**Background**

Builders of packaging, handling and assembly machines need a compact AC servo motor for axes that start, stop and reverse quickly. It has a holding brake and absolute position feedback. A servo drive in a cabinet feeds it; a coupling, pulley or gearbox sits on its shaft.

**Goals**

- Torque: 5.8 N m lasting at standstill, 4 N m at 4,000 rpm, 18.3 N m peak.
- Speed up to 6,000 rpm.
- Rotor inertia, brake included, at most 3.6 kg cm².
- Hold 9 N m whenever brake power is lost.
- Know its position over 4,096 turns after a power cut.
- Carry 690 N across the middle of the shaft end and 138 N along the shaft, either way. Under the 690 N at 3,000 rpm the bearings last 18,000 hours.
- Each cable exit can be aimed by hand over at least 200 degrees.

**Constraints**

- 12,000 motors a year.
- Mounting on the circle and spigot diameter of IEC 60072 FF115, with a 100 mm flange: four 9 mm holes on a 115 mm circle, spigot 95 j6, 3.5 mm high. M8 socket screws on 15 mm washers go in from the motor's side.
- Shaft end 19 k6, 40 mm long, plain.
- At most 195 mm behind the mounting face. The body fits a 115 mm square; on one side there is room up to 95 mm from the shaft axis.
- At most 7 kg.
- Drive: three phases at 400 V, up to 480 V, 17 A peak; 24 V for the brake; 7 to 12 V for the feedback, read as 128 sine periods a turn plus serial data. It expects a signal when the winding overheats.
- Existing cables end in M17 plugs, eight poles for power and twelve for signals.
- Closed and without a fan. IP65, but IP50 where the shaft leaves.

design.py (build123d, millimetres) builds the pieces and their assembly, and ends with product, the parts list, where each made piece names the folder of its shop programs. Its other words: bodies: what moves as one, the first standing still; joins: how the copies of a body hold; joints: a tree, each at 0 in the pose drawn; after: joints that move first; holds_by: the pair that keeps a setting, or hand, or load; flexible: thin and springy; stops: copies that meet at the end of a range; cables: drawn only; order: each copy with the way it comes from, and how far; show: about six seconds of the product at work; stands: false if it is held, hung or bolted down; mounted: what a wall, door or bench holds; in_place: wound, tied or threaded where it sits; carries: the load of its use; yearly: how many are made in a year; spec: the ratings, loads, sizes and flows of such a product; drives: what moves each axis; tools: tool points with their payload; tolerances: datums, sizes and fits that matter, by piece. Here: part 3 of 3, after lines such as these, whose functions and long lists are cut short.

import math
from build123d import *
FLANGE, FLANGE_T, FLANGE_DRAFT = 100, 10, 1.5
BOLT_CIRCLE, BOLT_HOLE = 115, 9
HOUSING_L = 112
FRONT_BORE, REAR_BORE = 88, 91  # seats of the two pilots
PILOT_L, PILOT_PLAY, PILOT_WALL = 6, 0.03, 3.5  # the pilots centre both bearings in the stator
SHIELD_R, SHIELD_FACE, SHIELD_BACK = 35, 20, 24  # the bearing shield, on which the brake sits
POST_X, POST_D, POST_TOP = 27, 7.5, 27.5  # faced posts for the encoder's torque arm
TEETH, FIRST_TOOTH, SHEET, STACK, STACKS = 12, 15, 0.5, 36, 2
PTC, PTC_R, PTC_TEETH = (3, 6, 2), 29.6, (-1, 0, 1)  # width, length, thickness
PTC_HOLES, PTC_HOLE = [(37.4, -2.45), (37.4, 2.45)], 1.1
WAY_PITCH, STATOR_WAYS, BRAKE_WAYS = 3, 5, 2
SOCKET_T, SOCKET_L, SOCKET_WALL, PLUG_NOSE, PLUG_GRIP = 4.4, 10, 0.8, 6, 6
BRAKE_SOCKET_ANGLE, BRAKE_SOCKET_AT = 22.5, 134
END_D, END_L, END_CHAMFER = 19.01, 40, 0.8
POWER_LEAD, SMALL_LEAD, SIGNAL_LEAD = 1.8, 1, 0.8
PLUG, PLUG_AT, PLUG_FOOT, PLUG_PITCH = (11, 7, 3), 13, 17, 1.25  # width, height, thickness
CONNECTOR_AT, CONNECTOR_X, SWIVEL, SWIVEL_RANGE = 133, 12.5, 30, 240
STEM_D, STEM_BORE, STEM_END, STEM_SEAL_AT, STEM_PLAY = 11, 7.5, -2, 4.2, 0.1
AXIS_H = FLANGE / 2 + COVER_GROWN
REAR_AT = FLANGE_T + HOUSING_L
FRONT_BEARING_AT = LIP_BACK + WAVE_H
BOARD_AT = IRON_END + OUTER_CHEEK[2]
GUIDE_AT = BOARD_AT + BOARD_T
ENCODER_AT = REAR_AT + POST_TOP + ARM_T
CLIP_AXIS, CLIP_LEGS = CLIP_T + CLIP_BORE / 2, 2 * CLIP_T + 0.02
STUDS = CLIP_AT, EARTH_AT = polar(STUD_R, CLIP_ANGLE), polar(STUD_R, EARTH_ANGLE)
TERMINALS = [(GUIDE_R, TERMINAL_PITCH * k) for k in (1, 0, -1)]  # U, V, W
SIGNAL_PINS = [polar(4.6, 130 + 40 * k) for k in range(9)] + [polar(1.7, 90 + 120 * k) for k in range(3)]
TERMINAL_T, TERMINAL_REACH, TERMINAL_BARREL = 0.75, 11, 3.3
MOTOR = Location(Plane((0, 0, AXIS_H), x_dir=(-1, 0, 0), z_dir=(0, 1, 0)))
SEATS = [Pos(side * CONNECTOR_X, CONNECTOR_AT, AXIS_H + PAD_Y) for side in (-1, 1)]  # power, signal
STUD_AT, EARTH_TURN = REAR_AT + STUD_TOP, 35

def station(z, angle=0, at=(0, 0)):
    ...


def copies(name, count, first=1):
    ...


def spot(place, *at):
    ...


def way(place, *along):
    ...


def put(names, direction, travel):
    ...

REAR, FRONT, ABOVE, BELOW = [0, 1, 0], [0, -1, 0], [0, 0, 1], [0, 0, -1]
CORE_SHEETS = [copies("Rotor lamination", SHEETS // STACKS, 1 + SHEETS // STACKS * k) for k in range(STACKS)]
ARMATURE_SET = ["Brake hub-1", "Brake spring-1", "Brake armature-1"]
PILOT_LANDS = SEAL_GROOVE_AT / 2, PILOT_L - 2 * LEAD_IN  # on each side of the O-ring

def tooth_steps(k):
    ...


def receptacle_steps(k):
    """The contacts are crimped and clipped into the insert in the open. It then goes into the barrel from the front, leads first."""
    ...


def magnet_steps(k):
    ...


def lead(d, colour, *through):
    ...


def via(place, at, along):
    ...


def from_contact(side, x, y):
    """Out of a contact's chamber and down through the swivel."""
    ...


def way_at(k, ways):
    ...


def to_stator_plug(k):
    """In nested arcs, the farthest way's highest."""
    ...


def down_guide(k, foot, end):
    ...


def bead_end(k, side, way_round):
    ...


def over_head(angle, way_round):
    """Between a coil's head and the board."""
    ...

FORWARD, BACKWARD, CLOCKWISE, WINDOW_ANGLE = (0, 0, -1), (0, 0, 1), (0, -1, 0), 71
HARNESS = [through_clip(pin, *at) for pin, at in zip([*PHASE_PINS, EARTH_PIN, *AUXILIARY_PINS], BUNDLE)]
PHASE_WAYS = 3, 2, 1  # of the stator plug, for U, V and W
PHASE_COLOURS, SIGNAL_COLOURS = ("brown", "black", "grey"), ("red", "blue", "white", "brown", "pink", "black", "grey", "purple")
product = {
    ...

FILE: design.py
    "joints": [
        {"name": "shaft", "type": "hinge", "on": "frame", "moves": "rotor", "at": [0, FRONT_BEARING_AT, AXIS_H], "axis": FRONT},
        # An elbow is turned by its mated plug, without a tool. Its 240 degrees are nearly all that its neighbour leaves free.
        {"name": "power swivel", "type": "hinge", "on": "frame", "moves": "power elbow", "at": spot(SEATS[0], 0, 0, STEM_SEAL_AT), "axis": ABOVE,
         "range": [-2 * SWIVEL, SWIVEL_RANGE - 2 * SWIVEL], "after": {"signal swivel": -90}, "holds_by": ["Friction ring-1", "Power base-1"]},
        {"name": "signal swivel", "type": "hinge", "on": "frame", "moves": "signal elbow", "at": spot(SEATS[1], 0, 0, STEM_SEAL_AT), "axis": ABOVE,
         "range": [-SWIVEL_RANGE, 0], "holds_by": ["Friction ring-2", "Signal base-1"]},
    ],
    "stops": [*[{"joint": "power swivel", "at": at, "between": ["Elbow-1", "Power base-1"]} for at in (-2 * SWIVEL, SWIVEL_RANGE - 2 * SWIVEL)],
              *[{"joint": "signal swivel", "at": at, "between": ["Elbow-2", "Signal base-1"]} for at in (-SWIVEL_RANGE, 0)]],
    # 4 x 56 turns a phase give 1.37 N m/A warm: 5.8 N m at 4.24 A, and 18.3 N m at about 16.3 A with the iron saturating; 4800 rpm at most on 400 V.
    "drives": [{"joint": "shaft", "by": ["Coil-1", "Magnet-1"], "rated": 5.8, "peak": 18.3, "speed": 28800, "brake": True}],
    "tools": [{"on": "Shaft-1", "at": [0, -END_L / 2, AXIS_H], "payload_kg": 70}],  # no mass but a pull of 690 N across the shaft end
    "carries": [{"on": ["Shaft-1"], "newtons": 690}],
    # All rails come from the servo drive in its cabinet, which also holds the fuses, the current limit, the stop circuit and safe torque off.
    # Phases U, V, W: up to 480 V, 4.3 A, 17 A peak; three power contacts, 1 mm2 ETFE leads for 600 V, stator plug and socket, lead guide, board, twelve coils in star.
    # In that sequence they turn the shaft clockwise, seen on its end (IEC 60034-8), which is the way that the encoder counts up.
    # Earth: the leading contact, with its spring to the shell; 1 mm2 lead to a ring terminal on a bare seat, under its own screw and spring washer.
    # Thermistor: two small contacts, the stator plug's outer ways, three beads in series, to the drive's isolated temperature input.
    # Brake: 24 V, 0.75 A from the drive's brake output; two small contacts, brake plug and socket; it closes when the rail drops.
    # Encoder: 7 to 12 V, 60 mA, with sine, cosine and data pairs; eight signal contacts, eight leads to the keyed plug.
    "cables": [
        *[lead(POWER_LEAD, colour, *HARNESS[k], *to_stator_plug(PHASE_WAYS[k])) for k, colour in enumerate(PHASE_COLOURS)],
        *[lead(POWER_LEAD, colour, *down_guide(PHASE_WAYS[k], TERMINALS[k], GUIDE_AT)) for k, colour in enumerate(PHASE_COLOURS)],
        lead(POWER_LEAD, "green", *HARNESS[3], via(station(STUD_AT + CLIP_AXIS), (POST_X + 6, 0, 0), CLOCKWISE),
             via(station(STUD_AT, EARTH_TURN, EARTH_AT), (TERMINAL_REACH, 0, TERMINAL_BARREL / 2), (-1, 0, 0))),
        *[lead(SMALL_LEAD, "blue", *HARNESS[4 + k], *to_stator_plug(k * (STATOR_WAYS - 1))) for k in (0, 1)],
        lead(SMALL_LEAD, "blue", *down_guide(0, PTC_HOLES[0], BOARD_AT), *[over_head(-angle, -1) for angle in (FIRST_TOOTH / 2, FIRST_TOOTH + 5)], bead_end(0, -1, 1)),
        *[lead(SMALL_LEAD, "blue", bead_end(k, 1, 1), bead_end(k + 1, -1, 1)) for k in (0, 1)],
        lead(SMALL_LEAD, "blue", *down_guide(STATOR_WAYS - 1, PTC_HOLES[1], BOARD_AT), *[over_head(angle, 1) for angle in (FIRST_TOOTH / 2, 2 * FIRST_TOOTH, 3 * FIRST_TOOTH + 5)], bead_end(2, 1, -1)),
        *[lead(SMALL_LEAD, colour, *HARNESS[6 + k], via(station(BRAKE_SOCKET_AT + SOCKET_L + PLUG_GRIP, BRAKE_SOCKET_ANGLE), (*way_at(k, BRAKE_WAYS), 0), FORWARD))
          for k, colour in enumerate(("red", "white"))],
        *[lead(SIGNAL_LEAD, colour, *from_contact(1, *pin), via(MOTOR, (-CONNECTOR_X + (k - 3.5), 37.5, REAR_AT + SHIELD_FACE), BACKWARD),
               via(MOTOR, ((k - 3.5) * PLUG_PITCH, PLUG_FOOT + PLUG[1], ENCODER_AT + PLUG_AT), (0, -1, 0))) for k, (colour, pin) in enumerate(zip(SIGNAL_COLOURS, SIGNAL_PINS))],
    ],
    "order": [
        *[tooth_steps(k) for k in range(TEETH)],
        {"group": "stator", "steps": [
            {"put": ["@tooth 1"]}, *[put(f"@tooth {k + 1}", REAR, 100) for k in range(1, TEETH)], put("Retaining ring-1", FRONT, 15), put("Retaining ring-2", REAR, 15),
            put(copies("Thermistor", len(PTC_TEETH)), REAR, 10), put("Connection board-1", REAR, 10), put("Lead guide-1", REAR, 10)]},
        # The welded ring goes in coated with epoxy, its keyway on the pin, with the housing at 180 C. Bond and potting cure at 150 C, when the fit is 0.03 open:
        # the film fills that gap, so the joint stays pressed, and passes its heat, at every temperature that the thermistor allows.
        {"group": "wound housing", "steps": [{"put": ["Housing-1"]}, put("Stator pin-1", BELOW, 10), put("@stator", REAR, 105), {"put": ["Front potting-1", "Rear potting-1"], "in_place": "poured"},
                                             put("Stator socket-1", REAR, 10)]},  # clipped onto the crimped leads once the stator is out of the oven
        *[{"group": f"core {k + 1}", "steps": [{"put": stack[:1]}, *[put(sheet, (REAR, FRONT)[k], 2) for sheet in stack[1:]]]} for k, stack in enumerate(CORE_SHEETS)],
        *receptacle_steps(0), *receptacle_steps(1),
        {"group": "rear end", "steps": [
            {"put": ["Rear housing-1"]}, put("Dowel-2", FRONT, 15), put("Rear O-ring-1", FRONT, 10),
            put(copies("Base O-ring", 2), ABOVE, 10), put(["Power base-1", "Signal base-1"], ABOVE, 10), put(copies("Base screw", 8), ABOVE, 15),
            put("@elbow 1", ABOVE, 15), put("@elbow 2", ABOVE, 35),  # the leads go down first; their crimped ends are then clipped into the plugs, in the open housing
            put(["Rear inner ring-1", "Rear outer ring-1"], FRONT, 35), put("Bearing shim-1", FRONT, 25), put("Bore circlip-1", FRONT, 25),
            put(["Brake field-1", "Brake coil-1", "Brake socket-1"], FRONT, 35), put(copies("Brake screw", 4), REAR, 30)]},

        {"group": "rotor", "steps": [
            {"put": ["Shaft-1"]}, put("Balancing plate-1", REAR, 125), put(copies("Core key", STACKS), way(MOTOR, 1, 0, 0), 10),  # the plates go on hot
            put("@core 1", REAR, 120), put("@core 2", REAR, 85), put("Balancing plate-2", REAR, 50), *magnet_steps(0), *magnet_steps(1),
            {"put": ["Rotor band-1"], "in_place": "wound"}, put("Brake key-1", way(MOTOR, 1, 0, 0), 10), put(ARMATURE_SET, REAR, 45),
            # Two depths are gauged, from the shaft's shoulder to the armature and from the bearing's inner ring to the poles, and the shim is chosen for a gap of 0.25 +-0.05.
            # The rear end is pressed on by that ring. Before the rotor goes in, a dial gauge on the armature's open face proves the gap as the brake is switched.
            put("Brake shim-1", REAR, 20), put("@rear end", REAR, 40), put("Brake shim-2", REAR, 25), put("Shaft circlip-1", REAR, 25)]},
        {"group": "front end", "steps": [{"put": ["Front flange-1"]}, put("Ribbed cap-1", FRONT, 15), put("Wave washer-1", REAR, 20), put("Dowel-1", REAR, 10), put("Front O-ring-1", REAR, 15)]},
        # The rotor stands in the nest with its shaft's rear end on an anvil, which reaches it through the open rear housing.
        {"put": ["@rotor"]}, put("@wound housing", FRONT, 195),  # lowered over it on a guide, because the magnets pull
        put(["Front inner ring-1", "Front outer ring-1"], FRONT, 70),  # wider than the stator's bore, so pressed on now, by its inner ring, against that anvil
        put("@front end", FRONT, 70), put(copies("Tie screw", 4), REAR, 165),
        put(["Stator plug-1", "Brake plug-1"], REAR, 25),
        put("Earth terminal-1", REAR, 20), put("Earth washer-1", REAR, 20), put("Earth screw-1", REAR, 25),
        put("Cable clip-1", REAR, 20), put("Clip washer-1", REAR, 20), put("Clip screw-1", REAR, 25),
        put(["Encoder case-1", "Encoder shaft-1", "Torque arm-1"], REAR, 30), put("Encoder screw-1", REAR, 45), put(copies("Arm screw", 2), REAR, 30),
        {"put": ["Encoder plug-1"], "path": [[0, 0, 7], [0, 15, 0]]},
        {"group": "cover", "steps": [{"put": ["Rear cover-1"]}, put("Cover O-ring-1", FRONT, 10)]}, put("@cover", REAR, 20), put(copies("Cover screw", 4), REAR, 20),
    ],
    "show": [
        {"move": {"signal swivel": -130}, "seconds": 0.8}, {"move": {"power swivel": 70}, "seconds": 0.8},
        {"move": {"shaft": 180}, "seconds": 0.6}, {"move": {"shaft": -90}, "seconds": 0.6}, {"move": {"shaft": 1440}, "seconds": 2, "steady": True},
        {"move": {"power swivel": 0}, "seconds": 0.6}, {"move": {"signal swivel": 0}, "seconds": 0.6},
    ],
    "tolerances": {
        "Housing": {"features": [{"at": [bore / 2, 0, z], "size": "H7"} for bore, z in ((FRONT_BORE, PILOT_L / 2), (REAR_BORE, HOUSING_L - PILOT_L / 2))]},
        "Front flange": {"features": [{"at": [(FRONT_BORE - PILOT_PLAY) / 2, 0, FLANGE_T + z], "size": "js7"} for z in PILOT_LANDS]},
        "Rear housing": {"features": [{"at": [(REAR_BORE - PILOT_PLAY) / 2, 0, -z], "size": "js7"} for z in PILOT_LANDS]},
    },
    "stands": False,
    "mounted": ["Front flange-1"],
    "spec": {
        "grams": 6300, "volts": 400, "ip": 50,
        "mates": [["Front flange-1", f"PCD {BOLT_CIRCLE}"]],
        "loads": [{"on": "Shaft-1", "newtons": 690, "way": BELOW, "at": [0, -END_L / 2, AXIS_H]}, {"on": "Shaft-1", "newtons": 138, "way": REAR, "at": [0, -END_L, AXIS_H]},
                  {"joint": "shaft", "newton_metres": 18.3}],
    },
}
